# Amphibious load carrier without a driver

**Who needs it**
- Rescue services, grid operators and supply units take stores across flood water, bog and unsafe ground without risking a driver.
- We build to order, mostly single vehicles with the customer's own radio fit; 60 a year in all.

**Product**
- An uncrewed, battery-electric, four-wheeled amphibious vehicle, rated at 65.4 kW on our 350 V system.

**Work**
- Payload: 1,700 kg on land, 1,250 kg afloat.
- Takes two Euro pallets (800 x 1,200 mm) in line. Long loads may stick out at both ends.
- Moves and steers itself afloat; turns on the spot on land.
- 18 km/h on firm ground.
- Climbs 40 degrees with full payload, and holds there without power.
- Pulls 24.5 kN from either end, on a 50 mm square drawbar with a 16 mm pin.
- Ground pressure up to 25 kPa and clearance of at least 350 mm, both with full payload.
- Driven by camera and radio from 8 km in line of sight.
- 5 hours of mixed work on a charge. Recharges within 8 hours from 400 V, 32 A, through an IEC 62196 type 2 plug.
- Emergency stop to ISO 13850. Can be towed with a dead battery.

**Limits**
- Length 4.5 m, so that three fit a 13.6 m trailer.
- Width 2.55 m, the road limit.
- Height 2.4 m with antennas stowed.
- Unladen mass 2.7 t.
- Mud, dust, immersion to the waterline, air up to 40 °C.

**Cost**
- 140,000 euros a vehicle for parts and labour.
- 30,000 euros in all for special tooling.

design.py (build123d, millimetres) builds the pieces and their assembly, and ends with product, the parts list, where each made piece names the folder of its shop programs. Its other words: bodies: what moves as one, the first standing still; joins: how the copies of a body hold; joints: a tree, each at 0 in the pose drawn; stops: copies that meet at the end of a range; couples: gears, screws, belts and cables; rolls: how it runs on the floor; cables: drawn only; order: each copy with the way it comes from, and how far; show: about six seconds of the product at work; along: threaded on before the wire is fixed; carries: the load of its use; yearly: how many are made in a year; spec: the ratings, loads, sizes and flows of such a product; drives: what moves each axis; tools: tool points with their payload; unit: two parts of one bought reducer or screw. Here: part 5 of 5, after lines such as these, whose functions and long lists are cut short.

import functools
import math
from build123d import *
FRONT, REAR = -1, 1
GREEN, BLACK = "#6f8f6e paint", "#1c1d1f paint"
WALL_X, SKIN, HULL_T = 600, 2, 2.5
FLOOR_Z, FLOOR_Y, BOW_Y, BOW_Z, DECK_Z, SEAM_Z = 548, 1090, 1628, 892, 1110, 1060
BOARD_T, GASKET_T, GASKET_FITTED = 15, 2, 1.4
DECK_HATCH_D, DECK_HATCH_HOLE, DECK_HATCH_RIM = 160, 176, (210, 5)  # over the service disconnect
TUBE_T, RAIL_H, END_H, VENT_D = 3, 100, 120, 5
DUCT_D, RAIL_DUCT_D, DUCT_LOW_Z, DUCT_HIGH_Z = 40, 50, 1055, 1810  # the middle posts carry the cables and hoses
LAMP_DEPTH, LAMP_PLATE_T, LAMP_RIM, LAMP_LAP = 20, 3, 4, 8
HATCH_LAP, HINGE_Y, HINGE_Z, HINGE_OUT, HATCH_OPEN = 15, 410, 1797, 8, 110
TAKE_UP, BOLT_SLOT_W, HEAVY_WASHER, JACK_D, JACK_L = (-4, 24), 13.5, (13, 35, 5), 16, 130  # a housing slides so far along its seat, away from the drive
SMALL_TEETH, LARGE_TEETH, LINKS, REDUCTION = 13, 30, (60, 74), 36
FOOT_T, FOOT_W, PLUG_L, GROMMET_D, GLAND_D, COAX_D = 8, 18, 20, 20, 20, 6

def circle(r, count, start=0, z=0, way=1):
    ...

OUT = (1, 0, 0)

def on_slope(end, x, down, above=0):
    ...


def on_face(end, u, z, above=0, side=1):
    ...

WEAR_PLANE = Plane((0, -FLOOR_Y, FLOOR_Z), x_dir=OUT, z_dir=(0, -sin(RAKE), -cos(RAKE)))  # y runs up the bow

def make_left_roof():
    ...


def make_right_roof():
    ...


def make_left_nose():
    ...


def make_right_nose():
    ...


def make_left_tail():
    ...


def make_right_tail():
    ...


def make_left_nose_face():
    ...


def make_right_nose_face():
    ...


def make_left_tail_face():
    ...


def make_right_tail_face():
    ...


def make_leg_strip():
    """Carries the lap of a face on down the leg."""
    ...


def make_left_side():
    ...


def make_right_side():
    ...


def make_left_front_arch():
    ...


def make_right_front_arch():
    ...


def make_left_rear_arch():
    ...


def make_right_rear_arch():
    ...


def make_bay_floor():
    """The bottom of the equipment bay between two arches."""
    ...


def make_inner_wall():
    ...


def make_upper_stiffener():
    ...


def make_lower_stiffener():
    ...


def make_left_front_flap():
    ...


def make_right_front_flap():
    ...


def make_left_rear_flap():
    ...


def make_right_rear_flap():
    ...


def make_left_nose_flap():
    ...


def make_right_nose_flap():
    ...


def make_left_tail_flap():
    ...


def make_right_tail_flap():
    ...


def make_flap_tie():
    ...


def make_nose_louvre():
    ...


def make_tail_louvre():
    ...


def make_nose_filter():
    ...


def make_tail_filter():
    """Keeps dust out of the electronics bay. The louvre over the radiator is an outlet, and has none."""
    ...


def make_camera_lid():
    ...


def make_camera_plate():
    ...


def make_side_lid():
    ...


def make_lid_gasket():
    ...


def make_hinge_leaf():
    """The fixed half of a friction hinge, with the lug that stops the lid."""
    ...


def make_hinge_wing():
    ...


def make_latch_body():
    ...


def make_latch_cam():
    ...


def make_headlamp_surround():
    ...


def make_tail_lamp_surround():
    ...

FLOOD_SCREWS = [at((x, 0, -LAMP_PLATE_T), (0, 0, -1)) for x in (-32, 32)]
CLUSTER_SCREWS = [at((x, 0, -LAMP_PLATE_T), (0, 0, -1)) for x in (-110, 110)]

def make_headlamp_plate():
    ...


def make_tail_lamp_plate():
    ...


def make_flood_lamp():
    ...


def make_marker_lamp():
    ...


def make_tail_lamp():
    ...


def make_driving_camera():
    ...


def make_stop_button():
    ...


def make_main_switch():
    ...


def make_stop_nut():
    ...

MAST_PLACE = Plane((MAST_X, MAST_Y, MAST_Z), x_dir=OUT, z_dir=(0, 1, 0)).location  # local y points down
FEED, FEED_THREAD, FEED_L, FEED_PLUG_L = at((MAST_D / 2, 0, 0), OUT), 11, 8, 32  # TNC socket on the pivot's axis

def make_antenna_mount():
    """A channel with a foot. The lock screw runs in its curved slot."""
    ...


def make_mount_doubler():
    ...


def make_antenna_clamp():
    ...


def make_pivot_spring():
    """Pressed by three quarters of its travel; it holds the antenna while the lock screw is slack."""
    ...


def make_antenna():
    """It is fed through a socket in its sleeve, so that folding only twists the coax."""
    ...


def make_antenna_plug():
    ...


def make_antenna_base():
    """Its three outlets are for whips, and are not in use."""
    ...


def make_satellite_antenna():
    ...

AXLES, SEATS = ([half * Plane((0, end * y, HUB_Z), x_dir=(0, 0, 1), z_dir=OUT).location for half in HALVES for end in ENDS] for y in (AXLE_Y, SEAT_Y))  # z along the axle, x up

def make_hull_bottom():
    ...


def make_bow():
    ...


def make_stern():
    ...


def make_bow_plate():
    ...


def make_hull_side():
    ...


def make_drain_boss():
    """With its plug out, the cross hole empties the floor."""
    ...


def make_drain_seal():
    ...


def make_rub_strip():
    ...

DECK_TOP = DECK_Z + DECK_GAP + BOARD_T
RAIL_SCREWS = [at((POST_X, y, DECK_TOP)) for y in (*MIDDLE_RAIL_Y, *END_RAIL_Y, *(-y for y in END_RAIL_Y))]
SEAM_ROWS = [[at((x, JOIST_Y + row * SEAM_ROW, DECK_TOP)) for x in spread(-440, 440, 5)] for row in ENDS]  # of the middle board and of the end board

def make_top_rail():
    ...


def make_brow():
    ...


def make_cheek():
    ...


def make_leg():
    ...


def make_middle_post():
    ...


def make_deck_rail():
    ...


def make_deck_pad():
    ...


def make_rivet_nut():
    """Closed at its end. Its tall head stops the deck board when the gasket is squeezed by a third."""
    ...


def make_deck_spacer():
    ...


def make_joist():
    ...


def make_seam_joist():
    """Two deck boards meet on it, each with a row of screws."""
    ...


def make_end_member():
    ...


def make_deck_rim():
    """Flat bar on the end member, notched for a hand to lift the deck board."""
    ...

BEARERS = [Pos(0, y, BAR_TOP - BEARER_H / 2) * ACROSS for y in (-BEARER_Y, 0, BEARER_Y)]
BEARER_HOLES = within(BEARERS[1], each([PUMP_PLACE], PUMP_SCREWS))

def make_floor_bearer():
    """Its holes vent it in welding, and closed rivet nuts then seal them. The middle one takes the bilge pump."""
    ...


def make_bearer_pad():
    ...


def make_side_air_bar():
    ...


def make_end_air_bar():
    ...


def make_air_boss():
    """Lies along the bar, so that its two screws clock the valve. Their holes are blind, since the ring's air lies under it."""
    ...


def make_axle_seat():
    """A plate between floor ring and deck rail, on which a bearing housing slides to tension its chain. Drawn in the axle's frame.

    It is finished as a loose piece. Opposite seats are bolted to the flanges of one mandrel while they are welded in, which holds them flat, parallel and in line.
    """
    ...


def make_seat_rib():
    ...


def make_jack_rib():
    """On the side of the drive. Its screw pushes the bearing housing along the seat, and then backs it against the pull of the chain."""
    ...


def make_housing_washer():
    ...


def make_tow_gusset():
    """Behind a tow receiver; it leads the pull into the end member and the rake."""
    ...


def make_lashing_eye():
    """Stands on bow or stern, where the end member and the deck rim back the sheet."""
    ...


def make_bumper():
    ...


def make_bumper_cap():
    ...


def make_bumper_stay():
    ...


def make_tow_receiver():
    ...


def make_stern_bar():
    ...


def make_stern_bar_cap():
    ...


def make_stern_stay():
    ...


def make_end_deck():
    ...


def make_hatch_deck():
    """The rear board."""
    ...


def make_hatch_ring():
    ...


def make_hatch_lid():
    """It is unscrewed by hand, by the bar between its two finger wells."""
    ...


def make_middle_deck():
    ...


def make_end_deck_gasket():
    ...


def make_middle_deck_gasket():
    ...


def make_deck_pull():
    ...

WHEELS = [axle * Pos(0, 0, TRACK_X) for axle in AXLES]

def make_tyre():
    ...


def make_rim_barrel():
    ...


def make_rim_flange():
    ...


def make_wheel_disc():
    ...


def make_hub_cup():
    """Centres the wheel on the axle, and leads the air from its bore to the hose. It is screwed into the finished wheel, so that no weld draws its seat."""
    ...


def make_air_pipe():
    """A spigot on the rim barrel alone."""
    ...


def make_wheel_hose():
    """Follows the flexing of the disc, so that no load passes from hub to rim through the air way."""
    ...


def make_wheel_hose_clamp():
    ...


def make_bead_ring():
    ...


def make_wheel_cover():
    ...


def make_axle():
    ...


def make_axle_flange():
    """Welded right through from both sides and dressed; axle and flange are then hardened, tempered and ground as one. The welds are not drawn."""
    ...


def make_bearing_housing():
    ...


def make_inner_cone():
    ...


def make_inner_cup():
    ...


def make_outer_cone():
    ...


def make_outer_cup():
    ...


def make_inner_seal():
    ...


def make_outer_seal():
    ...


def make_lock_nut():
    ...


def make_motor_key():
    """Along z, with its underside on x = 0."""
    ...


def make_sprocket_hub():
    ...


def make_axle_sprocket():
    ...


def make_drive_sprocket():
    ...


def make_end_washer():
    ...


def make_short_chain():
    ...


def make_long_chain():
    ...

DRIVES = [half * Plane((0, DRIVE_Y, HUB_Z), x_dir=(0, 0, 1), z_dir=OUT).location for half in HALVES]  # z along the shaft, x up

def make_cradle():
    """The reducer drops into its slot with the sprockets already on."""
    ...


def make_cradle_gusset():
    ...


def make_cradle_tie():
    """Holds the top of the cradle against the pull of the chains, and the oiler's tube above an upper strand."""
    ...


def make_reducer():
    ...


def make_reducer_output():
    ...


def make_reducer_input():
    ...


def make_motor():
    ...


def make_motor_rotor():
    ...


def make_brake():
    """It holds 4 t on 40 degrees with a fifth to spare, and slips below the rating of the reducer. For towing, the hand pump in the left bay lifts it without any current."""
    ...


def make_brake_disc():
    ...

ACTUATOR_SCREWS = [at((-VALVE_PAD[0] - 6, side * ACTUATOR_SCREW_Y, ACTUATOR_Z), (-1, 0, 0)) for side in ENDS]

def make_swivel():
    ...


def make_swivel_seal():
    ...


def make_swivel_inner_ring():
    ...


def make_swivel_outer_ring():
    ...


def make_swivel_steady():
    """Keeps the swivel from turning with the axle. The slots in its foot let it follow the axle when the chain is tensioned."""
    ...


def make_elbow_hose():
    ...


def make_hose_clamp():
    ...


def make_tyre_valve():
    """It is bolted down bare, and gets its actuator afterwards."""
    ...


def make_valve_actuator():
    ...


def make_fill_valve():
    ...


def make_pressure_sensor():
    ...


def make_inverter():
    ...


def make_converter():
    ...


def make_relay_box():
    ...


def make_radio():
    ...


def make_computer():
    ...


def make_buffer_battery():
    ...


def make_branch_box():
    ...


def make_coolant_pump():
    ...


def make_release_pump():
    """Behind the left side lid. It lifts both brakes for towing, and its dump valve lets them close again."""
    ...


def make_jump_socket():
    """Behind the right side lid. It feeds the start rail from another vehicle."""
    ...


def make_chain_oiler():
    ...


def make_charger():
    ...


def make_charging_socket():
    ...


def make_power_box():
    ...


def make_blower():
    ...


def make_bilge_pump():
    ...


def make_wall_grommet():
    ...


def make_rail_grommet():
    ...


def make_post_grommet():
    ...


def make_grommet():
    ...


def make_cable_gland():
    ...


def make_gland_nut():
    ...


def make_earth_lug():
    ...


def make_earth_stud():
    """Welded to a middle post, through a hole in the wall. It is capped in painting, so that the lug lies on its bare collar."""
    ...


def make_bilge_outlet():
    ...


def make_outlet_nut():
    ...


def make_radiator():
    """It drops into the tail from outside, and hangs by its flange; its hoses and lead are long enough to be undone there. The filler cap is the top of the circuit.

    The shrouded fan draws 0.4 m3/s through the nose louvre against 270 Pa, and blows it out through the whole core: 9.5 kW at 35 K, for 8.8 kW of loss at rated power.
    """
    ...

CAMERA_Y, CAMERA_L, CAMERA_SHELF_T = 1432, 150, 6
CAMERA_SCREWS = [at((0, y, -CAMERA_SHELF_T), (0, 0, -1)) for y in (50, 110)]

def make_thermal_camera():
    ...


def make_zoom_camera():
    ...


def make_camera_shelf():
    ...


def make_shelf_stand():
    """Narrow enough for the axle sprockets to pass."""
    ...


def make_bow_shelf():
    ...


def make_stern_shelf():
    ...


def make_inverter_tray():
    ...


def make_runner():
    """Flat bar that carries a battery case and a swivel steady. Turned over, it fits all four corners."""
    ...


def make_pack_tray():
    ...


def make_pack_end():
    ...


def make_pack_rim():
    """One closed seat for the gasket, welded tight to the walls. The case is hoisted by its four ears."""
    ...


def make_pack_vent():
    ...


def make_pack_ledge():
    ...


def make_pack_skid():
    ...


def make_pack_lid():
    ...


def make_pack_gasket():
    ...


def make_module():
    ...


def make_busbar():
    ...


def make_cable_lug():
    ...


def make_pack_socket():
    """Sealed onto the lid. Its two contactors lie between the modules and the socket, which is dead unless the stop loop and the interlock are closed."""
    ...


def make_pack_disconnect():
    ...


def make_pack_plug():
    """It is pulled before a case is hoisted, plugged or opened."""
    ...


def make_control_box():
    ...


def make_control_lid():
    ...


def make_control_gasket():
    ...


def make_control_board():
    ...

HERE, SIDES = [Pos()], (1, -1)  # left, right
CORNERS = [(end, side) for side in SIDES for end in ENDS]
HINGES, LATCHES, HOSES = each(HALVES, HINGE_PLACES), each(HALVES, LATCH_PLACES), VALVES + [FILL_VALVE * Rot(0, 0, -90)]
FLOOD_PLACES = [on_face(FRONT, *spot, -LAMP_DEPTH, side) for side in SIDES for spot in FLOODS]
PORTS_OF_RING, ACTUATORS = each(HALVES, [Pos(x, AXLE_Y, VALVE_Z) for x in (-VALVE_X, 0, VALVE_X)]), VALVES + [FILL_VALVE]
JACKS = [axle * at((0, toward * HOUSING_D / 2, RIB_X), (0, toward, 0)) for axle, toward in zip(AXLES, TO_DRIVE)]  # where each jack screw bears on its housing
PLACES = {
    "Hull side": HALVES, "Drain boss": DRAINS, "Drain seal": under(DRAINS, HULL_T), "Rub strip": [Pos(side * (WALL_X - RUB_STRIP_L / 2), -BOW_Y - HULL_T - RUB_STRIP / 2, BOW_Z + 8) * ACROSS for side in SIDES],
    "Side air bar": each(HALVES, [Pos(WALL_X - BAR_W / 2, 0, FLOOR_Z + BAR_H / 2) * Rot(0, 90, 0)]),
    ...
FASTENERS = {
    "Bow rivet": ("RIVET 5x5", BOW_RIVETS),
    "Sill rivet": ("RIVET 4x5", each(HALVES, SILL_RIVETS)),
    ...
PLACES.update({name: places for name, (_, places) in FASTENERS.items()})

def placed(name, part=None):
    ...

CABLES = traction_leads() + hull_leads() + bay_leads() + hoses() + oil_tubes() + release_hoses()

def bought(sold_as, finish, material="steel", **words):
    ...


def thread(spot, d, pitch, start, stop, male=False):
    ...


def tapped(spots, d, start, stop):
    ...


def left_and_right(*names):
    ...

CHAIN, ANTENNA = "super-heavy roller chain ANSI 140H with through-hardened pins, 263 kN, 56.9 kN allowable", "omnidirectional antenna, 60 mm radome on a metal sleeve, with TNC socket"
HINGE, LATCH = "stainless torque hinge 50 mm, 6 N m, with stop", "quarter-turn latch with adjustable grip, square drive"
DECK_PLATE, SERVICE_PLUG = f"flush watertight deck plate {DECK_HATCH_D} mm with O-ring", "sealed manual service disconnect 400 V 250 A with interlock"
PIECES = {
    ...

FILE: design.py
    "Pack socket": bought("sealed battery disconnect unit 400 V with two normally open 250 A contactors, 250 A fuse, battery monitor and interlocked socket", "#e06a10 plastic", "PA6", grams=2200),
    "Pack disconnect": bought(SERVICE_PLUG, "black plastic", "PA6", grams=250), "Pack plug": bought(SERVICE_PLUG, "#e06a10 plastic", "PA6", grams=200),
    "Thermal camera": bought("sealed thermal camera 1280 x 1024, 24 V 6 W", BLACK, "aluminium", grams=900, threads=tapped(CAMERA_SCREWS, 6, CAMERA_SHELF_T, 18)),
    "Zoom camera": bought("sealed day camera with 40x zoom, 24 V 8 W", BLACK, "aluminium", grams=950, threads=tapped(CAMERA_SCREWS, 6, CAMERA_SHELF_T, 18)),
    "Driving camera": bought("sealed driving camera 24 V 2 W", BLACK, "aluminium", grams=90, threads=[thread(Pos(), 12, 1.75, 0, 14, True)]),
    "Flood lamp": bought("LED flood lamp 24 V 24 W", "#e8ecee plastic", "PC", grams=260, threads=tapped(FLOOD_SCREWS, 4, LAMP_PLATE_T, 12)),
    "Marker lamp": bought("LED marker lamp 24 V 2 W", "#e8ecee plastic", "PC", grams=45),
    "Tail lamp": bought("LED tail lamp cluster 24 V 8 W", "#b3161b plastic", "PC", grams=520, threads=tapped(CLUSTER_SCREWS, 4, LAMP_PLATE_T, 12)),
    "Stop button": bought("emergency stop button 22 mm, two NC contacts 24 V 6 A", "#c0281e plastic", "PA6", grams=70, threads=[thread(Pos(), 22, 1, 0, 12, True)]),
    "Main switch": bought("sealed key switch 22 mm, two poles 24 V 16 A", "black plastic", "PA6", grams=90, threads=[thread(Pos(), 22, 1, 0, 12, True)]),
    "Stop nut": bought("panel nut M22 x 1", "black plastic", "PA6", threads=[thread(Pos(), 22, 1, 0, -6)]),
    "Antenna": bought(ANTENNA, "#55705a paint", "PC", grams=1100, threads=[thread(FEED, FEED_THREAD, 0.9, 0, -FEED_L, True)]),
    "Antenna base": bought(ANTENNA, "#d9dad4 plastic", "aluminium", grams=300),
    "Antenna plug": bought("TNC plug for 6 mm coax", "chrome", "brass", threads=[thread(Pos(), FEED_THREAD, 0.9, -1, -FEED_L)]),
    "Satellite antenna": bought("jam-resistant GNSS antenna array 24 V 8 W", GREEN, "aluminium", grams=900, threads=tapped(circle(35, 3, 90, 0, -1), 5, 0, 12)),
    "Hinge leaf": bought(HINGE, GREEN, "stainless steel 304"), "Hinge wing": bought(HINGE, GREEN, "stainless steel 304"),
    "Latch body": bought(LATCH, BLACK, "zinc"), "Latch cam": bought(LATCH, "zinc steel"),
    "Hatch ring": bought(DECK_PLATE, "anodised aluminium", "aluminium", threads=[thread(Pos(), DECK_HATCH_D, 6, 0, BOARD_T + 1)]),
    "Hatch lid": bought(DECK_PLATE, "anodised aluminium", "aluminium", threads=[thread(Pos(), DECK_HATCH_D, 6, 0, BOARD_T + 1, True)]),
    "Deck pull": bought("flush pull 60 x 84", "stainless steel", "stainless steel 304", grams=90),
    **{name: bought(f"rubber grommet {size}", "black rubber", "rubber EPDM") for name, size in (("Wall grommet", "40 x 4"), ("Rail grommet", "50 x 3"), ("Post grommet", "40 x 3"), ("Grommet", "20 x 2 for a 6 mm cable"))},
    "Cable gland": bought("cable gland M20 x 1.5 for 6 to 12 mm", "black plastic", "PA6", threads=[thread(Pos(), GLAND_D, 1.5, 0, 9, True)]),
    **dict.fromkeys(("Gland nut", "Vent nut"), bought("gland lock nut M20 x 1.5", "black plastic", "PA6", threads=[thread(Pos(), GLAND_D, 1.5, 0, -6)])),
    **{name: {"bought": size} for name, (size, _) in FASTENERS.items()},
}


# ---- Names of copies
def every(*names):
    return [f"{name}-{k + 1}" for name in names for k in range(len(PLACES.get(name, HERE)))]


def share(k, of, *names):
    """The k-th of some equal shares of the copies of each piece."""
    return [copy for name in names for copy in every(name)[k * len(every(name)) // of:(k + 1) * len(every(name)) // of]]


def joined(kind, name, other, *picks):
    """Each copy of a piece with its share of the other piece, or with the copies of it that are picked."""
    ones, others = every(name), every(other)
    if picks:
        return [[one, others[k - 1], kind] for one, pick in zip(ones, picks) for k in (pick if isinstance(pick, tuple) else (pick,))]
    count = max(len(ones), len(others))
    return [[ones[k * len(ones) // count], others[k * len(others) // count], kind] for k in range(count)]


def welded(*seams):
    return [join for seam in seams for join in joined("weld", *seam)]


BOTH = (1, 2)
JOINS = [
    *welded(  # MIG; the hull's seams and the air ring are welded tight
        ("Side air bar", "End air bar", BOTH, BOTH), ("Air boss", "End air bar"), ("Side air bar", "Hull bottom"), ("End air bar", "Hull bottom"), ("Drain boss", "Hull bottom"),
        ("Floor bearer", "Side air bar", BOTH, BOTH, BOTH), ("Bearer pad", "Hull bottom"), ("Bearer pad", "Floor bearer"), ("Runner", "Floor bearer", 1, 3, 1, 3), ("Runner", "End air bar", 2, 1, 2, 1),
        ("Inverter tray", "Floor bearer", (1, 2), (2, 3)), ("Cradle", "Floor bearer", (1, 2), (2, 3)), ("Cradle gusset", "Cradle"), ("Cradle gusset", "Floor bearer", 2, 1, 2, 3),
        ("Cradle tie", "Cradle"), ("Cradle tie", "Deck rail"), ("Deck pad", "Deck rail"), ("Axle seat", "Side air bar"), ("Axle seat", "Deck rail"), ("Axle seat", "Hull side"),
        ("Seat rib", "Axle seat"), ("Seat rib", "Deck rail"), ("Jack rib", "Axle seat"), ("Jack rib", "Deck rail"), ("Jack rib", "Side air bar"), ("Earth stud", "Middle post", 2, 4),
        ("Bow", "Hull bottom"), ("Stern", "Hull bottom"), ("Hull side", "Hull bottom"), ("Hull side", "Bow"), ("Hull side", "Stern"), ("Hull side", "Deck rail"),
        ("Shelf stand", "Stern", 1), ("Shelf stand", "Bow", (), 1), ("Rub strip", "Bow"), ("Deck rail", "Bow"), ("Deck rail", "Stern"),
        ("End member", "Deck rail", BOTH, BOTH), ("Deck rim", "End member"), ("Deck rim", "Deck rail", BOTH, BOTH), ("Joist", "Deck rail", BOTH, BOTH), ("Seam joist", "Deck rail", BOTH, BOTH),
        ("End member", "Stern", 1), ("End member", "Bow", (), 1), ("Tow gusset", "End member"), ("Tow gusset", "Stern", 1, 1), ("Tow gusset", "Bow", (), (), 1, 1), ("Lashing eye", "Stern", 1, 1), ("Lashing eye", "Bow", (), (), 1, 1),
        ("Leg", "Deck rail"), ("Cheek", "Leg"), ("Brow", "Cheek"), ("Brow", "Top rail"), ("Middle post", "Deck rail"), ("Middle post", "Top rail"),
        ("Bumper stay", "Bow"), ("Bumper stay", "Bumper"), ("Bumper cap", "Bumper"), ("Stern stay", "Stern"), ("Stern stay", "Stern bar"), ("Stern bar cap", "Stern bar"),
        ("Tow receiver", "Bumper", 1), ("Tow receiver", "Bumper stay", 2), ("Tow receiver", "Bow", 1), ("Tow receiver", "Stern stay", (), (2, 3)), ("Tow receiver", "Stern", (), 1), ("Axle flange", "Axle"), ("Axle sprocket", "Sprocket hub")),
    *welded(  # TIG
        *((f"{side} {one}", f"{side} {other}") for side in ("Left", "Right") for one, other in (("nose", "roof"), ("tail", "roof"), ("front arch", "side"), ("rear arch", "side"))),
        *((f"{side} {name}", "Bay floor", k) for k, side in enumerate(("Left", "Right"), 1) for name in ("front arch", "rear arch", "side")),
        ("Wheel disc", "Rim barrel"), ("Rim flange", "Rim barrel"), ("Air pipe", "Rim barrel"),
        ("Pack end", "Pack tray"), ("Pack rim", "Pack tray"), ("Pack rim", "Pack end"), ("Pack ledge", "Pack tray"), ("Pack skid", "Pack tray")),
    *(join for pair in (("Inner cup", "Bearing housing"), ("Outer cup", "Bearing housing"), ("Inner seal", "Bearing housing"), ("Outer seal", "Bearing housing"), ("Inner cone", "Axle"), ("Outer cone", "Axle"),
                        ("Swivel inner ring", "Axle"), ("Swivel outer ring", "Swivel"), ("Swivel seal", "Swivel"), ("Box nut", "Control box"), ("Box lid nut", "Control box"), ("Board post", "Control box"),
                        ("Socket nut", "Pack lid")) for join in joined("press", *pair)),
    *([nut, f"{sheet}-1", "press"] for k, sheet in enumerate(("Left nose", "Left tail", "Right nose", "Right tail")) for nut in share(k, 4, "Louvre nut")),
    *([post, f"{sheet} face-1", "press"] for k, sheet in enumerate(("Left nose", "Left tail", "Right nose", "Right tail")) for post in share(k, 4, "Lamp post")),
    *([nut, tube_name, "press"] for nut, tube_name in zip(every("Rivet nut"), [  # upset behind the wall
        copy for name, spots in (("Deck rail", RAIL_SCREWS), ("Seam joist", SEAM_ROWS[0] + SEAM_ROWS[1]), ("Floor bearer", BEARER_HOLES)) for copy in every(name) for _ in spots])),
    *joined("clamp", "Hose clamp", "Elbow hose"), *joined("clamp", "Wheel hose clamp", "Wheel hose"), *joined("glue", "Nose filter", "Nose louvre"), *joined("glue", "Tail filter", "Tail louvre", 1),
    *([pull, f"{board}-1", "glue"] for k, board in enumerate(("Hatch deck", "End deck")) for pull in share(k, 2, "Deck pull")), *joined("glue", "Hatch ring", "Hatch deck"), *joined("glue", "Lid gasket", "Side lid"),
    *(join for pair in (("Bow plate", "Bow"), ("Mount doubler", "Left roof"), ("Brow", "Inner wall"), ("Cheek", "Inner wall"), ("Leg", "Inner wall"))
      for join in joined("glue", *pair)),  # the sheets are riveted over a bed of polyurethane adhesive
]

# ---- What moves
DRIVE_NAMES, WHEEL_NAMES = ("left", "right"), ("left front", "left rear", "right rear", "right front")
WHEEL_PIECES = ("Tyre", "Rim barrel", "Rim flange", "Wheel disc", "Hub cup", "Air pipe", "Bead ring", "Bead bolt", "Wheel cover", "Cover screw", "Wheel bolt", "Wheel washer", "Axle", "Axle flange", "Pilot ring",
                "Inner cone", "Outer cone", "Sprocket hub", "Axle sprocket", "Lock nut", "Swivel inner ring", "Cup screw", "Wheel hose", "Wheel hose clamp")
BODIES = {
    "hull": ["Hull bottom-1"],
    **{f"{name} wheel": share(k, 4, *WHEEL_PIECES) for k, name in enumerate(WHEEL_NAMES)},
    **{f"{name} drive": share(k, 2, "Reducer output", "Drive sprocket", "End washer", "End bolt") for k, name in enumerate(DRIVE_NAMES)},
    **{f"{name} rotor": share(k, 2, "Motor rotor", "Motor key", "Reducer input", "Brake disc") for k, name in enumerate(DRIVE_NAMES)},
    **{f"{name} lid": share(k, 2, "Side lid", "Lid gasket", "Hinge wing", "Wing rivet", "Latch body", "Latch rivet") for k, name in enumerate(DRIVE_NAMES)},
    **{f"{name} latch": share(k, 4, "Latch cam") for k, name in enumerate(WHEEL_NAMES)},
    "antenna": every("Antenna clamp", "Antenna", "Antenna base", "Antenna plug", "Antenna screw", "Pivot bolt", "Pivot washer", "Pivot spring", "Lock screw", "Lock washer"),
}


def way(place, sign=1):
    return [round(sign * v, 6) + 0 for v in place.z_axis.direction]


def hinge(name, place, axis, on="hull", **words):
    return {"name": name, "type": "hinge", "on": on, "moves": name, "at": list(place.position), "axis": list(axis), **words}


JOINTS = [
    *(hinge(f"{name} {part}", place, OUT) for name, place in zip(DRIVE_NAMES, DRIVES) for part in ("drive", "rotor")),
    *(hinge(f"{name} wheel", place, OUT) for name, place in zip(WHEEL_NAMES, WHEELS)),
    *(hinge(f"{name} lid", HINGES[2 * k], way(HINGES[2 * k]), range=[0, HATCH_OPEN], after={f"{latch} latch": 90 for latch in WHEEL_NAMES[2 * k:2 * k + 2]},
            holds_by=[f"Hinge wing-{2 * k + 1}", f"Hinge leaf-{2 * k + 1}"]) for k, name in enumerate(DRIVE_NAMES)),
    *(hinge(f"{name} latch", LATCHES[k], way(LATCHES[k]), f"{DRIVE_NAMES[k // 2]} lid", range=[0, 90], holds_by=[f"Latch cam-{k + 1}", f"Latch body-{k + 1}"]) for k, name in enumerate(WHEEL_NAMES)),
    hinge("antenna", MAST_PLACE, OUT, range=[0, 90], holds_by=["Antenna clamp-1", "Antenna mount-1"]),
]

# ---- Order of assembly
BOARDS = every("End deck", "Middle deck", "Hatch deck")
UP, DOWN, AFT, FORE, HOIST = (0, 0, 1), (0, 0, -1), (0, 1, 0), (0, -1, 0), (0, 0, 1600)


def put(copies, side=UP, travel=1500):
    return {"put": copies, "from": list(side), "travel": travel}


def laid(*names, side=UP, travel=1500):
    return [put(every(name), side, travel) for name in names]


def driven(copies, travel=100, *further, sign=1):
    """Steps that bring each copy in along its own axis. Further moves lead on from there to the outside."""
    steps = {}
    for copy in copies:
        name, k = copy.rsplit("-", 1)
        steps.setdefault(tuple(way(PLACES[name][int(k) - 1], sign)), []).append(copy)
    return [led(names, Vector(side) * travel, *further) if further else put(names, side, travel) for side, names in steps.items()]


def led(copies, *moves):
    return {"put": copies, "path": [list(move) for move in moves]}


def group(name, steps, *moves):
    """Built aside, then brought in: the moves lead from its place outward."""
    return [{"group": name, "steps": steps}, led([f"@{name}"], *moves)]


def under_the_top_rails(name):
    own = lambda side: [copy for copy, place in zip(every(name), PLACES[name]) if (place.position.X > 1) == (side > 0) and place.position.Z > SEAM_Z]
    return [led(own(side), (0, 0, 40), (-side * 80, 0, 0), HOIST) for side in SIDES]


def grommet_steps():
    """Those under the posts are pushed in through the rail's side holes."""
    return [*(led(share(k, 2, "Post grommet"), (0, 0, DUCT_LOW_Z - DECK_Z + TUBE_T / 2), (-side * 120, 0, 0), HOIST) for k, side in enumerate(SIDES)), *driven(every("Rail grommet"), 30)]


def frame_steps():
    ring_steps = [*laid("Side air bar"), put(["End air bar-1"], AFT, 200), put(["End air bar-2"], FORE, 200), *laid("Air boss", travel=50)]
    bumper = [*laid("Bumper"), *driven(every("Bumper cap")), put(["Tow receiver-1"], DOWN, 100), *laid("Bumper stay", side=AFT, travel=100)]
    return [*laid("Hull bottom"), *group("air ring", ring_steps, (0, 0, 200)), *laid("Drain boss", "Bearer pad", "Floor bearer", "Runner", "Inverter tray"),
            *laid("Cradle", "Cradle gusset", "Cradle tie", "Axle seat", "Seat rib", "Jack rib", "Deck rail"),
            *laid("End member", "Deck rim", "Deck pad"), *laid("Tow gusset", side=DOWN, travel=500), *laid("Bow", side=FORE), *laid("Stern", side=AFT), *(put([f"Hull side-{k + 1}"], (side, 0, 0)) for k, side in enumerate(SIDES)),
            *laid("Shelf stand", "Joist", "Seam joist", "Middle post", "Leg", "Cheek", "Brow", "Top rail"), *driven(every("Earth stud"), 30), *laid("Rub strip", side=FORE), *(put(share(k, 2, "Lashing eye"), side, 200) for k, side in enumerate((AFT, FORE))), *group("bumper", bumper, (0, -300, 0)),
            *laid("Stern stay", side=AFT), *laid("Stern bar", side=OUT), *driven(every("Stern bar cap")), put(["Tow receiver-2"], AFT), put(["Bow plate-1"], way(WEAR_PLANE.location), 300), *driven(every("Bow rivet", "Drain seal"), 30),
            *driven(every("Drain plug"), 30), *under_the_top_rails("Rivet nut"), led(every("Rivet nut")[-len(BEARERS) * len(BEARER_HOLES):], (0, 0, 40), (0, 100, 0), HOIST), *grommet_steps()]


def past_the_joist(place):
    return (0, -330 * math.copysign(1, place.position.Y), 0), HOIST


def axle_steps(k):
    own, side = lambda *names: share(k, 4, *names), SIDES[k // 2]
    out, inward, away = (side, 0, 0), (-side, 0, 0), past_the_joist(AXLES[k])
    shaft = [put(own("Axle"), out), put(own("Axle flange"), out, 100)]
    unit_steps = [put(own("Bearing housing"), out), put(own("Outer cup", "Outer cone"), out, 100), put(own("Outer seal"), out, 100), *group(f"shaft {k + 1}", shaft, (side * 600, 0, 0)),
                  put(own("Inner cup", "Inner cone"), inward, 300), put(own("Inner seal"), inward, 300), put(own("Pilot ring"), out, 50)]
    swivel = [put(own("Swivel"), inward), put(own("Swivel seal"), out, 60), put(own("Swivel outer ring", "Swivel inner ring"), out, 60)]
    return [put(own("Housing ring"), out, 50), *group(f"bearing unit {k + 1}", unit_steps, (side * 500, 0, 0)), *driven(own("Housing washer"), 260, *away), *driven(own("Housing bolt"), 260, *away),
            *group(f"jack {k + 1}", [put(own("Jack screw")), *driven(own("Jack nut"), JACK_L, sign=-1)], Vector(way(JACKS[k])) * JACK_L, (-side * 120, 0, 0), HOIST),
            *group(f"sprocket {k + 1}", [put(own("Sprocket hub"), out), put(own("Axle sprocket"), (out, inward)[k % 2], 150)], (-side * 208, 0, 0), *away),
            *driven(own("Lock nut"), 80, *away, sign=-1), *group(f"swivel {k + 1}", swivel, (-side * 70, 0, 0), *away), *driven(own("Swivel steady"), 35, *away, sign=-1),
            *driven(own("Swivel screw"), 50, *away), *driven(own("Steady washer"), 40, *away), *driven(own("Steady screw"), 40, *away)]


def valve_steps():
    """The valves are bolted down bare; the actuators follow."""
    lowered = lambda *names: [led([copy], (0, 0, 60), *past_the_joist(place)) for name in names for copy, place in zip(every(name), PLACES[name])]
    screws = [led(share(k, 2, "Port screw"), (0, 0, 280), *past_the_joist(PORTS_OF_RING[-k])) for k in range(2)]
    actuators = [step for k, place in enumerate(ACTUATORS) for step in (led(share(k, 5, "Valve actuator"), Vector(way(place * ACTUATOR_SCREWS[0])) * 10, (0, 0, 200), *past_the_joist(place)),
                                                                       *driven(share(k, 5, "Actuator screw"), 25, (0, 0, 200), *past_the_joist(place)))]
    return [*lowered("Port seal", "Tyre valve", "Fill valve", "Pressure sensor"), *screws, *actuators]


def drive_steps(k):
    own, side = lambda *names: share(k, 2, *names), SIDES[k]
    out = (side, 0, 0)
    gearing = [put(own("Reducer", "Reducer input", "Reducer output"), out), *(put([copy], out, 150) for copy in own("Drive sprocket")[::-1] + own("End washer", "End bolt"))]
    motor = [put(own("Motor", "Motor rotor"), out), put(own("Motor key"), UP, 150)]
    return [*group(f"reducer {k + 1}", gearing, (-side * 20, 0, 0), HOIST), *driven(own("Reducer bolt"), 180, HOIST), *group(f"motor {k + 1}", motor, (-side * 70, 0, 0), HOIST), *driven(own("Motor bolt"), 330, HOIST),
            led(own("Brake", "Brake disc"), (-side * 70, 0, 0), HOIST), *driven(own("Brake bolt"), 120, HOIST)]


def pack_steps(k):
    own = lambda *names: share(k, 2, *names)
    lid_steps = [put(own("Pack lid")), *driven(own("Socket nut")), put(own("Pack socket", "Pack disconnect", "Pack plug", "Pack vent")), *driven(own("Socket screw", "Vent nut"))]
    steps = [put(own("Pack tray")), *(put(own(name)) for name in ("Pack ledge", "Pack end", "Pack rim")), put(own("Pack skid"), DOWN, 100),
             *(put(own(name), UP, 400) for name in ("Module", "Module screw", "Busbar", "Cable lug", "Pole screw", "Pack gasket")), *group(f"pack lid {k + 1}", lid_steps, (0, 0, 100)), *driven(own("Pack screw"))]
    return [*group(f"pack {k + 1}", steps, (0, 0, 1500)), *driven(own("Skid screw"))]


def face_steps(k):
    (end, side), own = CORNERS[k], lambda *names: share(k // 2, 2, *names)
    name = f"{('Left', 'Right')[k // 2]} {'nose' if end == FRONT else 'tail'} face"
    out, inward = way(on_face(end, 0, 0, 0, side)), way(on_face(end, 0, 0, 0, side), -1)
    floods = len(FLOOD_PLACES) * len(FLOOD_SCREWS)
    if end == FRONT:
        lamps = [put(own("Headlamp plate"), out), put(own("Flood lamp", "Marker lamp", "Driving camera"), out, 60), *driven(own("Marker screw", "Camera nut") + every("Lamp screw")[k * floods // 4:][:floods // 2])]
    else:
        lamps = [put(own("Tail lamp plate"), out), put(own("Tail lamp"), out, 60), *driven(every("Lamp screw")[floods + k - 1:][:2])]
    button = [*driven(every("Stop button", "Main switch")), *driven(every("Stop nut"))] if (end, side) == (REAR, 1) else []
    steps = [put(every(name), out), *driven(share(k, 4, "Lamp post"), 50, sign=-1), put(own("Headlamp surround" if end == FRONT else "Tail lamp surround"), inward, 60),
             *group(f"lamps {k + 1}", lamps, Vector(inward) * 80), *driven(share(k, 4, "Lamp plate screw")), *button]
    return group(name.lower(), steps, (0, end * 200, 0))


def sponson_steps(k):
    own, name, out = lambda *names: share(k, 2, *names), ("Left", "Right")[k], (SIDES[k], 0, 0)
    arches = [put(own("Bay floor")), *laid(f"{name} front arch", side=FORE), *laid(f"{name} rear arch", side=AFT), *laid(f"{name} side", side=out)]
    wall = [put(own("Inner wall"), out), put(own("Upper stiffener", "Lower stiffener"), out, 50), *driven(own("Stiffener rivet"), 30)]
    return [*group(f"wall {k + 1}", wall, Vector(out) * 800), *driven(own("Sill rivet", "Post rivet", "Head rivet", "Wall grommet"), 30), *group(f"arches {k + 1}", arches, Vector(out) * 800)]


def roof_steps(k):
    name = ("Left", "Right")[k]
    steps = [*laid(f"{name} roof"), *laid(f"{name} nose", side=FORE), *laid(f"{name} tail", side=AFT), *driven(share(k, 2, "Louvre nut"), 30)]
    if k == 0:
        steps += [*laid("Mount doubler", side=DOWN, travel=100), *laid("Antenna mount", "Satellite antenna"), *driven(every("Mount rivet", "Satellite screw", "Grommet"), 30)]
    return group(f"roof {k + 1}", steps, (0, 0, 600))


def lid_steps(k):
    own, out = lambda *names: share(k, 2, *names), Vector(SIDES[k], 0, 0)
    steps = [put(own("Side lid"), out), put(own("Lid gasket"), -out, 50), put(own("Hinge wing", "Hinge leaf"), out, 50), *driven(own("Wing rivet"), 30)]
    return [*group(f"side lid {k + 1}", steps, out * 200), *driven(own("Leaf rivet"), 30), led(own("Latch body", "Latch cam"), out * -60, HOIST), *driven(own("Latch rivet"), 30)]


def deck_steps():
    """Each board is tilted to pass between the top rails."""
    tilt = {"at": [2 - WALL_X, 0, DECK_TOP], "axis": list(FORE), "angle": 30}
    return [*laid("End deck gasket", "Middle deck gasket", "Deck spacer", travel=100), *({**led([board], (70, 0, 0), HOIST), "turn": tilt} for board in BOARDS), *laid("Deck pull"), put(every("Hatch ring", "Hatch lid")),
            *under_the_top_rails("Deck washer"), *under_the_top_rails("Deck screw")]


def wheel_steps(k):
    own, out = lambda *names: share(k, 4, *names), Vector(SIDES[k // 2], 0, 0)
    steps = [put(own("Wheel disc"), out), put(own("Rim barrel"), out, 600), put(own("Air pipe"), UP, 100), *driven(own("Rim flange")), put(own("Hub cup"), out, 400), *driven(own("Cup screw"), 400),
             *({"put": own(name), "in_place": "opened"} for name in ("Wheel hose", "Wheel hose clamp")),  # the hose is bent, and pushed onto its two spigots
             put(own("Tyre"), out, 700),  # its first bead is levered over both ledges
             *driven(own("Bead ring")), *driven(own("Bead bolt"))]
    return [*group(f"wheel {k + 1}", steps, out * 800), *driven(own("Wheel washer"), 400), *driven(own("Wheel bolt"), 400), put(own("Wheel cover"), out, 200), *driven(own("Cover screw"))]


def louvre_steps(name, k):
    normal = way(on_slope(FRONT if name == "Nose" else REAR, 0, 0))
    return group(f"{name.lower()} louvre {k}", [put([f"{name} louvre-{k}"], normal), put([f"{name} filter-{k}"], Vector(normal) * -1, 50)], Vector(normal) * 100)


def for_each(count, *functions):
    return [step for function in functions for k in range(count) for step in function(k)]


NOSE_WAY = Vector(way(on_slope(FRONT, 0, 0)))
CONTROL_STEPS = [*laid("Control box", side=OUT), *driven(every("Box nut", "Box lid nut", "Cable gland"), 15), *driven(every("Gland nut"), 15), *driven(every("Board post"), 30, sign=-1),
                 *laid("Control board", "Board screw", "Control gasket", "Control lid", "Box lid screw", side=OUT, travel=100)]
ORDER = [
    *frame_steps(), *for_each(4, axle_steps), *laid("Bilge pump", "Pump screw"), *for_each(2, drive_steps),
    {"put": every("Short chain", "Long chain"), "in_place": "wound"},  # laid round the sprockets and riveted shut, with the housings slid toward the drives
    *({"put": [f"{name}-1"], "path": [[0, 0, 260], [0, end * -60, 0], [0, 0, 500]]} for name, end in (("Bow shelf", REAR), ("Stern shelf", FRONT))), *driven(every("Shelf screw")),
    *valve_steps(), *laid("Inverter", "Power box", "Converter", "Relay box", "Blower", "Chain oiler", "Foot screw"),
    {"put": every("Elbow hose"), "in_place": "opened"},  # bent, and pushed onto its two barbs
    {"put": every("Hose clamp"), "in_place": "opened"},
    *for_each(2, sponson_steps), *driven(every("Arch rivet"), 30), *for_each(2, lid_steps), *laid("Bilge outlet", side=DOWN, travel=80), *laid("Outlet nut", travel=80),
    *group("cameras", [*laid("Camera shelf", "Thermal camera", "Zoom camera"), *driven(every("Camera screw"))], (0, 0, 500)), *driven(every("Camera shelf screw"), 30),
    *(step for name in ("Earth lug", "Earth nut") for step in driven(every(name), 100, HOIST)),
    *laid("Buffer battery", "Coolant pump", "Release pump", "Jump socket"), *(step for name in ("Radio", "Computer", "Branch box", "Charging socket", "Charger") for step in driven(every(name), 30, HOIST)),
    *group("control box", CONTROL_STEPS, (30, 0, 0), (0, 0, 500)),
    *driven(every("Wall screw"), 100, HOIST), *driven(every("Bay screw"), 30),
    *for_each(4, face_steps), *driven(every("Face rivet"), 30), *driven(every("Leg strip"), 40), *driven(every("Strip rivet"), 30), *for_each(2, roof_steps), *driven(every("Roof rivet"), 30),
    *laid(*left_and_right("front flap", "rear flap", "nose flap", "tail flap"), "Flap tie", side=DOWN, travel=60), *driven(every("Flap rivet"), 30),
    *for_each(2, pack_steps), *for_each(4, wheel_steps),
    *louvre_steps("Nose", 1), *louvre_steps("Tail", 1), *driven(every("Radiator"), 200), *driven(["Tail louvre-2"]), *driven(every("Radiator screw"), 30),
    *group("camera lid", [put(["Camera lid-1"], NOSE_WAY), put(["Camera plate-1"], NOSE_WAY, 50), *driven(every("Plate rivet"), 30)], NOSE_WAY * 100), *driven(every("Louvre screw"), 30),
    *group("antenna", [put(every("Antenna", "Antenna base"), FORE), *laid("Antenna clamp", side=AFT, travel=900), *driven(every("Antenna screw", "Antenna plug"), 30)], (200, 0, 0)),
    *driven(every("Pivot washer", "Lock washer"), 30), *driven(every("Pivot spring"), 30), *driven(every("Pivot bolt", "Lock screw"), 40),
    *deck_steps(),
]

if __name__ == "__main__":
    assembly = Compound(children=[
        *placed("Left roof", make_left_roof()),  # Left roof
        *placed("Right roof", make_right_roof()),  # Right roof
        *placed("Left nose", make_left_nose()),  # Left nose
        *placed("Right nose", make_right_nose()),  # Right nose
        *placed("Left tail", make_left_tail()),  # Left tail
        *placed("Right tail", make_right_tail()),  # Right tail
        *placed("Left nose face", make_left_nose_face()),  # Left nose face
        *placed("Right nose face", make_right_nose_face()),  # Right nose face
        *placed("Left tail face", make_left_tail_face()),  # Left tail face
        *placed("Right tail face", make_right_tail_face()),  # Right tail face
        *placed("Leg strip", make_leg_strip()),  # Leg strip
        *placed("Left side", make_left_side()),  # Left side
        *placed("Right side", make_right_side()),  # Right side
        *placed("Left front arch", make_left_front_arch()),  # Left front arch
        *placed("Right front arch", make_right_front_arch()),  # Right front arch
        *placed("Left rear arch", make_left_rear_arch()),  # Left rear arch
        *placed("Right rear arch", make_right_rear_arch()),  # Right rear arch
        *placed("Bay floor", make_bay_floor()),  # Bay floor
        *placed("Inner wall", make_inner_wall()),  # Inner wall
        *placed("Upper stiffener", make_upper_stiffener()),  # Upper stiffener
        *placed("Lower stiffener", make_lower_stiffener()),  # Lower stiffener
        *placed("Left front flap", make_left_front_flap()),  # Left front flap
        *placed("Right front flap", make_right_front_flap()),  # Right front flap
        *placed("Left rear flap", make_left_rear_flap()),  # Left rear flap
        *placed("Right rear flap", make_right_rear_flap()),  # Right rear flap
        *placed("Left nose flap", make_left_nose_flap()),  # Left nose flap
        *placed("Right nose flap", make_right_nose_flap()),  # Right nose flap
        *placed("Left tail flap", make_left_tail_flap()),  # Left tail flap
        *placed("Right tail flap", make_right_tail_flap()),  # Right tail flap
        *placed("Flap tie", make_flap_tie()),  # Flap tie
        *placed("Nose louvre", make_nose_louvre()),  # Nose louvre
        *placed("Tail louvre", make_tail_louvre()),  # Tail louvre
        *placed("Nose filter", make_nose_filter()),  # Nose filter
        *placed("Tail filter", make_tail_filter()),  # Tail filter
        *placed("Camera lid", make_camera_lid()),  # Camera lid
        *placed("Camera plate", make_camera_plate()),  # Camera plate
        *placed("Side lid", make_side_lid()),  # Side lid
        *placed("Lid gasket", make_lid_gasket()),  # Lid gasket
        *placed("Hinge leaf", make_hinge_leaf()),  # Hinge leaf
        *placed("Hinge wing", make_hinge_wing()),  # Hinge wing
        *placed("Latch body", make_latch_body()),  # Latch body
        *placed("Latch cam", make_latch_cam()),  # Latch cam
        *placed("Headlamp surround", make_headlamp_surround()),  # Headlamp surround
        *placed("Tail lamp surround", make_tail_lamp_surround()),  # Tail lamp surround
        *placed("Headlamp plate", make_headlamp_plate()),  # Headlamp plate
        *placed("Tail lamp plate", make_tail_lamp_plate()),  # Tail lamp plate
        *placed("Flood lamp", make_flood_lamp()),  # Flood lamp
        *placed("Marker lamp", make_marker_lamp()),  # Marker lamp
        *placed("Tail lamp", make_tail_lamp()),  # Tail lamp
        *placed("Driving camera", make_driving_camera()),  # Driving camera
        *placed("Stop button", make_stop_button()),  # Stop button
        *placed("Main switch", make_main_switch()),  # Main switch
        *placed("Stop nut", make_stop_nut()),  # Stop nut
        *placed("Antenna mount", make_antenna_mount()),  # Antenna mount
        *placed("Mount doubler", make_mount_doubler()),  # Mount doubler
        *placed("Antenna clamp", make_antenna_clamp()),  # Antenna clamp
        *placed("Pivot spring", make_pivot_spring()),  # Pivot spring
        *placed("Antenna", make_antenna()),  # Antenna
        *placed("Antenna base", make_antenna_base()),  # Antenna base
        *placed("Antenna plug", make_antenna_plug()),  # Antenna plug
        *placed("Satellite antenna", make_satellite_antenna()),  # Satellite antenna
        *placed("Hull bottom", make_hull_bottom()),  # Hull bottom
        *placed("Bow", make_bow()),  # Bow
        *placed("Stern", make_stern()),  # Stern
        *placed("Bow plate", make_bow_plate()),  # Bow plate
        *placed("Hull side", make_hull_side()),  # Hull side
        *placed("Drain boss", make_drain_boss()),  # Drain boss
        *placed("Drain seal", make_drain_seal()),  # Drain seal

        *placed("Rub strip", make_rub_strip()),  # Rub strip
        *placed("Top rail", make_top_rail()),  # Top rail
        *placed("Brow", make_brow()),  # Brow
        *placed("Cheek", make_cheek()),  # Cheek
        *placed("Leg", make_leg()),  # Leg
        *placed("Middle post", make_middle_post()),  # Middle post
        *placed("Deck rail", make_deck_rail()),  # Deck rail
        *placed("Deck pad", make_deck_pad()),  # Deck pad
        *placed("Rivet nut", make_rivet_nut()),  # Rivet nut
        *placed("Deck spacer", make_deck_spacer()),  # Deck spacer
        *placed("Joist", make_joist()),  # Joist
        *placed("Seam joist", make_seam_joist()),  # Seam joist
        *placed("End member", make_end_member()),  # End member
        *placed("Deck rim", make_deck_rim()),  # Deck rim
        *placed("Floor bearer", make_floor_bearer()),  # Floor bearer
        *placed("Bearer pad", make_bearer_pad()),  # Bearer pad
        *placed("Side air bar", make_side_air_bar()),  # Side air bar
        *placed("End air bar", make_end_air_bar()),  # End air bar
        *placed("Air boss", make_air_boss()),  # Air boss
        *placed("Axle seat", make_axle_seat()),  # Axle seat
        *placed("Seat rib", make_seat_rib()),  # Seat rib
        *placed("Jack rib", make_jack_rib()),  # Jack rib
        *placed("Tow gusset", make_tow_gusset()),  # Tow gusset
        *placed("Lashing eye", make_lashing_eye()),  # Lashing eye
        *placed("Bumper", make_bumper()),  # Bumper
        *placed("Bumper cap", make_bumper_cap()),  # Bumper cap
        *placed("Bumper stay", make_bumper_stay()),  # Bumper stay
        *placed("Tow receiver", make_tow_receiver()),  # Tow receiver
        *placed("Stern bar", make_stern_bar()),  # Stern bar
        *placed("Stern bar cap", make_stern_bar_cap()),  # Stern bar cap
        *placed("Stern stay", make_stern_stay()),  # Stern stay
        *placed("End deck", make_end_deck()),  # End deck
        *placed("Hatch deck", make_hatch_deck()),  # Hatch deck
        *placed("Hatch ring", make_hatch_ring()),  # Hatch ring
        *placed("Hatch lid", make_hatch_lid()),  # Hatch lid
        *placed("Middle deck", make_middle_deck()),  # Middle deck
        *placed("End deck gasket", make_end_deck_gasket()),  # End deck gasket
        *placed("Middle deck gasket", make_middle_deck_gasket()),  # Middle deck gasket
        *placed("Deck pull", make_deck_pull()),  # Deck pull
        *placed("Tyre", make_tyre()),  # Tyre
        *placed("Rim barrel", make_rim_barrel()),  # Rim barrel
        *placed("Rim flange", make_rim_flange()),  # Rim flange
        *placed("Wheel disc", make_wheel_disc()),  # Wheel disc
        *placed("Hub cup", make_hub_cup()),  # Hub cup
        *placed("Air pipe", make_air_pipe()),  # Air pipe
        *placed("Wheel hose", make_wheel_hose()),  # Wheel hose
        *placed("Wheel hose clamp", make_wheel_hose_clamp()),  # Wheel hose clamp
        *placed("Bead ring", make_bead_ring()),  # Bead ring
        *placed("Wheel cover", make_wheel_cover()),  # Wheel cover
        *placed("Axle", make_axle()),  # Axle
        *placed("Axle flange", make_axle_flange()),  # Axle flange
        *placed("Bearing housing", make_bearing_housing()),  # Bearing housing
        *placed("Housing washer", make_housing_washer()),  # Housing washer
        *placed("Inner cone", make_inner_cone()),  # Inner cone
        *placed("Inner cup", make_inner_cup()),  # Inner cup
        *placed("Outer cone", make_outer_cone()),  # Outer cone
        *placed("Outer cup", make_outer_cup()),  # Outer cup
        *placed("Inner seal", make_inner_seal()),  # Inner seal
        *placed("Outer seal", make_outer_seal()),  # Outer seal
        *placed("Lock nut", make_lock_nut()),  # Lock nut
        *placed("Motor key", make_motor_key()),  # Motor key
        *placed("Sprocket hub", make_sprocket_hub()),  # Sprocket hub
        *placed("Axle sprocket", make_axle_sprocket()),  # Axle sprocket
        *placed("Drive sprocket", make_drive_sprocket()),  # Drive sprocket
        *placed("End washer", make_end_washer()),  # End washer
        *placed("Short chain", make_short_chain()),  # Short chain
        *placed("Long chain", make_long_chain()),  # Long chain
        *placed("Cradle", make_cradle()),  # Cradle
        *placed("Cradle gusset", make_cradle_gusset()),  # Cradle gusset
        *placed("Cradle tie", make_cradle_tie()),  # Cradle tie
        *placed("Reducer", make_reducer()),  # Reducer
        *placed("Reducer output", make_reducer_output()),  # Reducer output
        *placed("Reducer input", make_reducer_input()),  # Reducer input
        *placed("Motor", make_motor()),  # Motor
        *placed("Motor rotor", make_motor_rotor()),  # Motor rotor
        *placed("Brake", make_brake()),  # Brake
        *placed("Brake disc", make_brake_disc()),  # Brake disc
        *placed("Swivel", make_swivel()),  # Swivel
        *placed("Swivel seal", make_swivel_seal()),  # Swivel seal
        *placed("Swivel inner ring", make_swivel_inner_ring()),  # Swivel inner ring
        *placed("Swivel outer ring", make_swivel_outer_ring()),  # Swivel outer ring
        *placed("Swivel steady", make_swivel_steady()),  # Swivel steady
        *placed("Elbow hose", make_elbow_hose()),  # Elbow hose
        *placed("Hose clamp", make_hose_clamp()),  # Hose clamp
        *placed("Tyre valve", make_tyre_valve()),  # Tyre valve
        *placed("Fill valve", make_fill_valve()),  # Fill valve
        *placed("Valve actuator", make_valve_actuator()),  # Valve actuator
        *placed("Pressure sensor", make_pressure_sensor()),  # Pressure sensor
        *placed("Inverter", make_inverter()),  # Inverter
        *placed("Converter", make_converter()),  # Converter
        *placed("Relay box", make_relay_box()),  # Relay box
        *placed("Radio", make_radio()),  # Radio
        *placed("Computer", make_computer()),  # Computer
        *placed("Buffer battery", make_buffer_battery()),  # Buffer battery
        *placed("Branch box", make_branch_box()),  # Branch box
        *placed("Coolant pump", make_coolant_pump()),  # Coolant pump
        *placed("Release pump", make_release_pump()),  # Release pump
        *placed("Jump socket", make_jump_socket()),  # Jump socket
        *placed("Chain oiler", make_chain_oiler()),  # Chain oiler
        *placed("Charger", make_charger()),  # Charger
        *placed("Charging socket", make_charging_socket()),  # Charging socket
        *placed("Power box", make_power_box()),  # Power box
        *placed("Blower", make_blower()),  # Blower
        *placed("Bilge pump", make_bilge_pump()),  # Bilge pump
        *placed("Wall grommet", make_wall_grommet()),  # Wall grommet
        *placed("Rail grommet", make_rail_grommet()),  # Rail grommet
        *placed("Post grommet", make_post_grommet()),  # Post grommet
        *placed("Grommet", make_grommet()),  # Grommet
        *placed("Cable gland", make_cable_gland()),  # Cable gland
        *placed("Gland nut", make_gland_nut()),  # Gland nut
        *placed("Earth lug", make_earth_lug()),  # Earth lug
        *placed("Earth stud", make_earth_stud()),  # Earth stud
        *placed("Bilge outlet", make_bilge_outlet()),  # Bilge outlet
        *placed("Outlet nut", make_outlet_nut()),  # Outlet nut
        *placed("Radiator", make_radiator()),  # Radiator
        *placed("Thermal camera", make_thermal_camera()),  # Thermal camera
        *placed("Zoom camera", make_zoom_camera()),  # Zoom camera
        *placed("Camera shelf", make_camera_shelf()),  # Camera shelf
        *placed("Shelf stand", make_shelf_stand()),  # Shelf stand
        *placed("Bow shelf", make_bow_shelf()),  # Bow shelf
        *placed("Stern shelf", make_stern_shelf()),  # Stern shelf
        *placed("Inverter tray", make_inverter_tray()),  # Inverter tray
        *placed("Runner", make_runner()),  # Runner
        *placed("Pack tray", make_pack_tray()),  # Pack tray
        *placed("Pack end", make_pack_end()),  # Pack end
        *placed("Pack rim", make_pack_rim()),  # Pack rim
        *placed("Pack ledge", make_pack_ledge()),  # Pack ledge
        *placed("Pack skid", make_pack_skid()),  # Pack skid
        *placed("Pack lid", make_pack_lid()),  # Pack lid
        *placed("Pack gasket", make_pack_gasket()),  # Pack gasket
        *placed("Module", make_module()),  # Module
        *placed("Busbar", make_busbar()),  # Busbar
        *placed("Cable lug", make_cable_lug()),  # Cable lug
        *placed("Pack socket", make_pack_socket()),  # Pack socket
        *placed("Pack disconnect", make_pack_disconnect()),  # Pack disconnect
        *placed("Pack plug", make_pack_plug()),  # Pack plug
        *placed("Pack vent", make_pack_vent()),  # Pack vent
        *placed("Vent nut", make_gland_nut()),  # Vent nut
        *placed("Control box", make_control_box()),  # Control box
        *placed("Control lid", make_control_lid()),  # Control lid
        *placed("Control gasket", make_control_gasket()),  # Control gasket
        *placed("Control board", make_control_board()),  # Control board
        *placed("Bow rivet"),  # Bow rivet
        *placed("Sill rivet"),  # Sill rivet
        *placed("Post rivet"),  # Post rivet
        *placed("Head rivet"),  # Head rivet
        *placed("Stiffener rivet"),  # Stiffener rivet
        *placed("Strip rivet"),  # Strip rivet
        *placed("Arch rivet"),  # Arch rivet
        *placed("Roof rivet"),  # Roof rivet
        *placed("Face rivet"),  # Face rivet
        *placed("Flap rivet"),  # Flap rivet
        *placed("Plate rivet"),  # Plate rivet
        *placed("Mount rivet"),  # Mount rivet
        *placed("Leaf rivet"),  # Leaf rivet
        *placed("Wing rivet"),  # Wing rivet
        *placed("Latch rivet"),  # Latch rivet
        *placed("Louvre screw"),  # Louvre screw
        *placed("Louvre nut"),  # Louvre nut
        *placed("Lamp post"),  # Lamp post
        *placed("Lamp plate screw"),  # Lamp plate screw
        *placed("Lamp screw"),  # Lamp screw
        *placed("Marker screw"),  # Marker screw
        *placed("Camera nut"),  # Camera nut
        *placed("Camera screw"),  # Camera screw
        *placed("Camera shelf screw"),  # Camera shelf screw
        *placed("Satellite screw"),  # Satellite screw
        *placed("Pivot bolt"),  # Pivot bolt
        *placed("Pivot washer"),  # Pivot washer
        *placed("Lock screw"),  # Lock screw
        *placed("Lock washer"),  # Lock washer
        *placed("Antenna screw"),  # Antenna screw
        *placed("Deck washer"),  # Deck washer
        *placed("Deck screw"),  # Deck screw
        *placed("Drain plug"),  # Drain plug
        *placed("Bead bolt"),  # Bead bolt
        *placed("Cover screw"),  # Cover screw
        *placed("Wheel washer"),  # Wheel washer
        *placed("Wheel bolt"),  # Wheel bolt
        *placed("Cup screw"),  # Cup screw
        *placed("Pilot ring"),  # Pilot ring
        *placed("Housing ring"),  # Housing ring
        *placed("Housing bolt"),  # Housing bolt
        *placed("End bolt"),  # End bolt
        *placed("Reducer bolt"),  # Reducer bolt
        *placed("Motor bolt"),  # Motor bolt
        *placed("Brake bolt"),  # Brake bolt
        *placed("Jack screw"),  # Jack screw
        *placed("Jack nut"),  # Jack nut
        *placed("Port seal"),  # Port seal
        *placed("Port screw"),  # Port screw
        *placed("Actuator screw"),  # Actuator screw
        *placed("Swivel screw"),  # Swivel screw
        *placed("Steady washer"),  # Steady washer
        *placed("Steady screw"),  # Steady screw
        *placed("Shelf screw"),  # Shelf screw
        *placed("Foot screw"),  # Foot screw
        *placed("Pump screw"),  # Pump screw
        *placed("Wall screw"),  # Wall screw
        *placed("Earth nut"),  # Earth nut
        *placed("Bay screw"),  # Bay screw
        *placed("Radiator screw"),  # Radiator screw
        *placed("Skid screw"),  # Skid screw
        *placed("Module screw"),  # Module screw
        *placed("Pole screw"),  # Pole screw
        *placed("Pack screw"),  # Pack screw
        *placed("Socket screw"),  # Socket screw
        *placed("Socket nut"),  # Socket nut
        *placed("Box nut"),  # Box nut
        *placed("Board post"),  # Board post
        *placed("Board screw"),  # Board screw
        *placed("Box lid screw"),  # Box lid screw
        *placed("Box lid nut"),  # Box lid nut
    ])

MOTOR_RATED, MOTOR_PEAK, MOTOR_RPM, EFFICIENCY = 62, 150, 5400, 0.95
product = {
    "name": "Amphibious 4x4 uncrewed ground vehicle",
    "yearly": 60,
    "pieces": PIECES,
    "bodies": BODIES,
    "joins": JOINS,
    "joints": JOINTS,
    "stops": [*({"joint": f"{name} lid", "at": angle, "between": between} for k, name in enumerate(DRIVE_NAMES)
                for angle, between in ((0, [f"Lid gasket-{k + 1}", f"{name.capitalize()} side-1"]), (HATCH_OPEN, [f"Hinge wing-{2 * k + 1}", f"Hinge leaf-{2 * k + 1}"]))),
              *({"joint": "antenna", "at": angle, "between": ["Lock screw-1", "Antenna mount-1"]} for angle in (0, 90))],
    "couples": [*({"follows": f"{name} rotor", "drive": f"{name} drive", "ratio": REDUCTION, "between": share(k, 2, "Reducer input", "Reducer output"), "unit": True} for k, name in enumerate(DRIVE_NAMES)),
                *({"follows": f"{name} wheel", "drive": f"{DRIVE_NAMES[k // 2]} drive", "between": share(k, 4, "Axle sprocket", "Drive sprocket"), "belt": f"{('Short', 'Long')[k % 2]} chain-{k // 2 + 1}"}
                  for k, name in enumerate(WHEEL_NAMES))],
    "drives": [{"joint": f"{name} drive", "by": share(k, 2, "Motor", "Motor rotor"), "rated": round(MOTOR_RATED * REDUCTION * EFFICIENCY), "peak": round(MOTOR_PEAK * REDUCTION * EFFICIENCY), "speed": 6 * MOTOR_RPM // REDUCTION, "brake": True} for k, name in enumerate(DRIVE_NAMES)],
    "rolls": {"along": list(FORE), "wheels": [[f"{name} wheel", f"Tyre-{k + 1}"] for k, name in enumerate(WHEEL_NAMES)], "driven_by": "left front wheel"},
    "tools": [{"on": "Middle deck-1", "at": [0, 0, DECK_TOP], "payload_kg": 1700}],
    "carries": [{"on": BOARDS, "newtons": 16700}],
    "cables": CABLES,
    "order": ORDER,
    "show": [{"move": {"antenna": 90}, "seconds": 1}, {"light": True, "seconds": 0.5}, {"move": {"left drive": 540, "right drive": 540}, "seconds": 2},
             {"move": {"left drive": 0, "right drive": 0}, "seconds": 2}, {"move": {"antenna": 0}, "seconds": 1}],
    "spec": {"size": [3810, 2530, None], "grams": 2300000, "volts": 350, "watts": 65400, "run_hours": 5,
             "loads": [*({"on": copy, "newtons": 24500, "way": list(pull)} for copy, pull in zip(every("Tow receiver"), (FORE, AFT))), {"in": "Side air bar-1", "bar": 0.21}]},
}
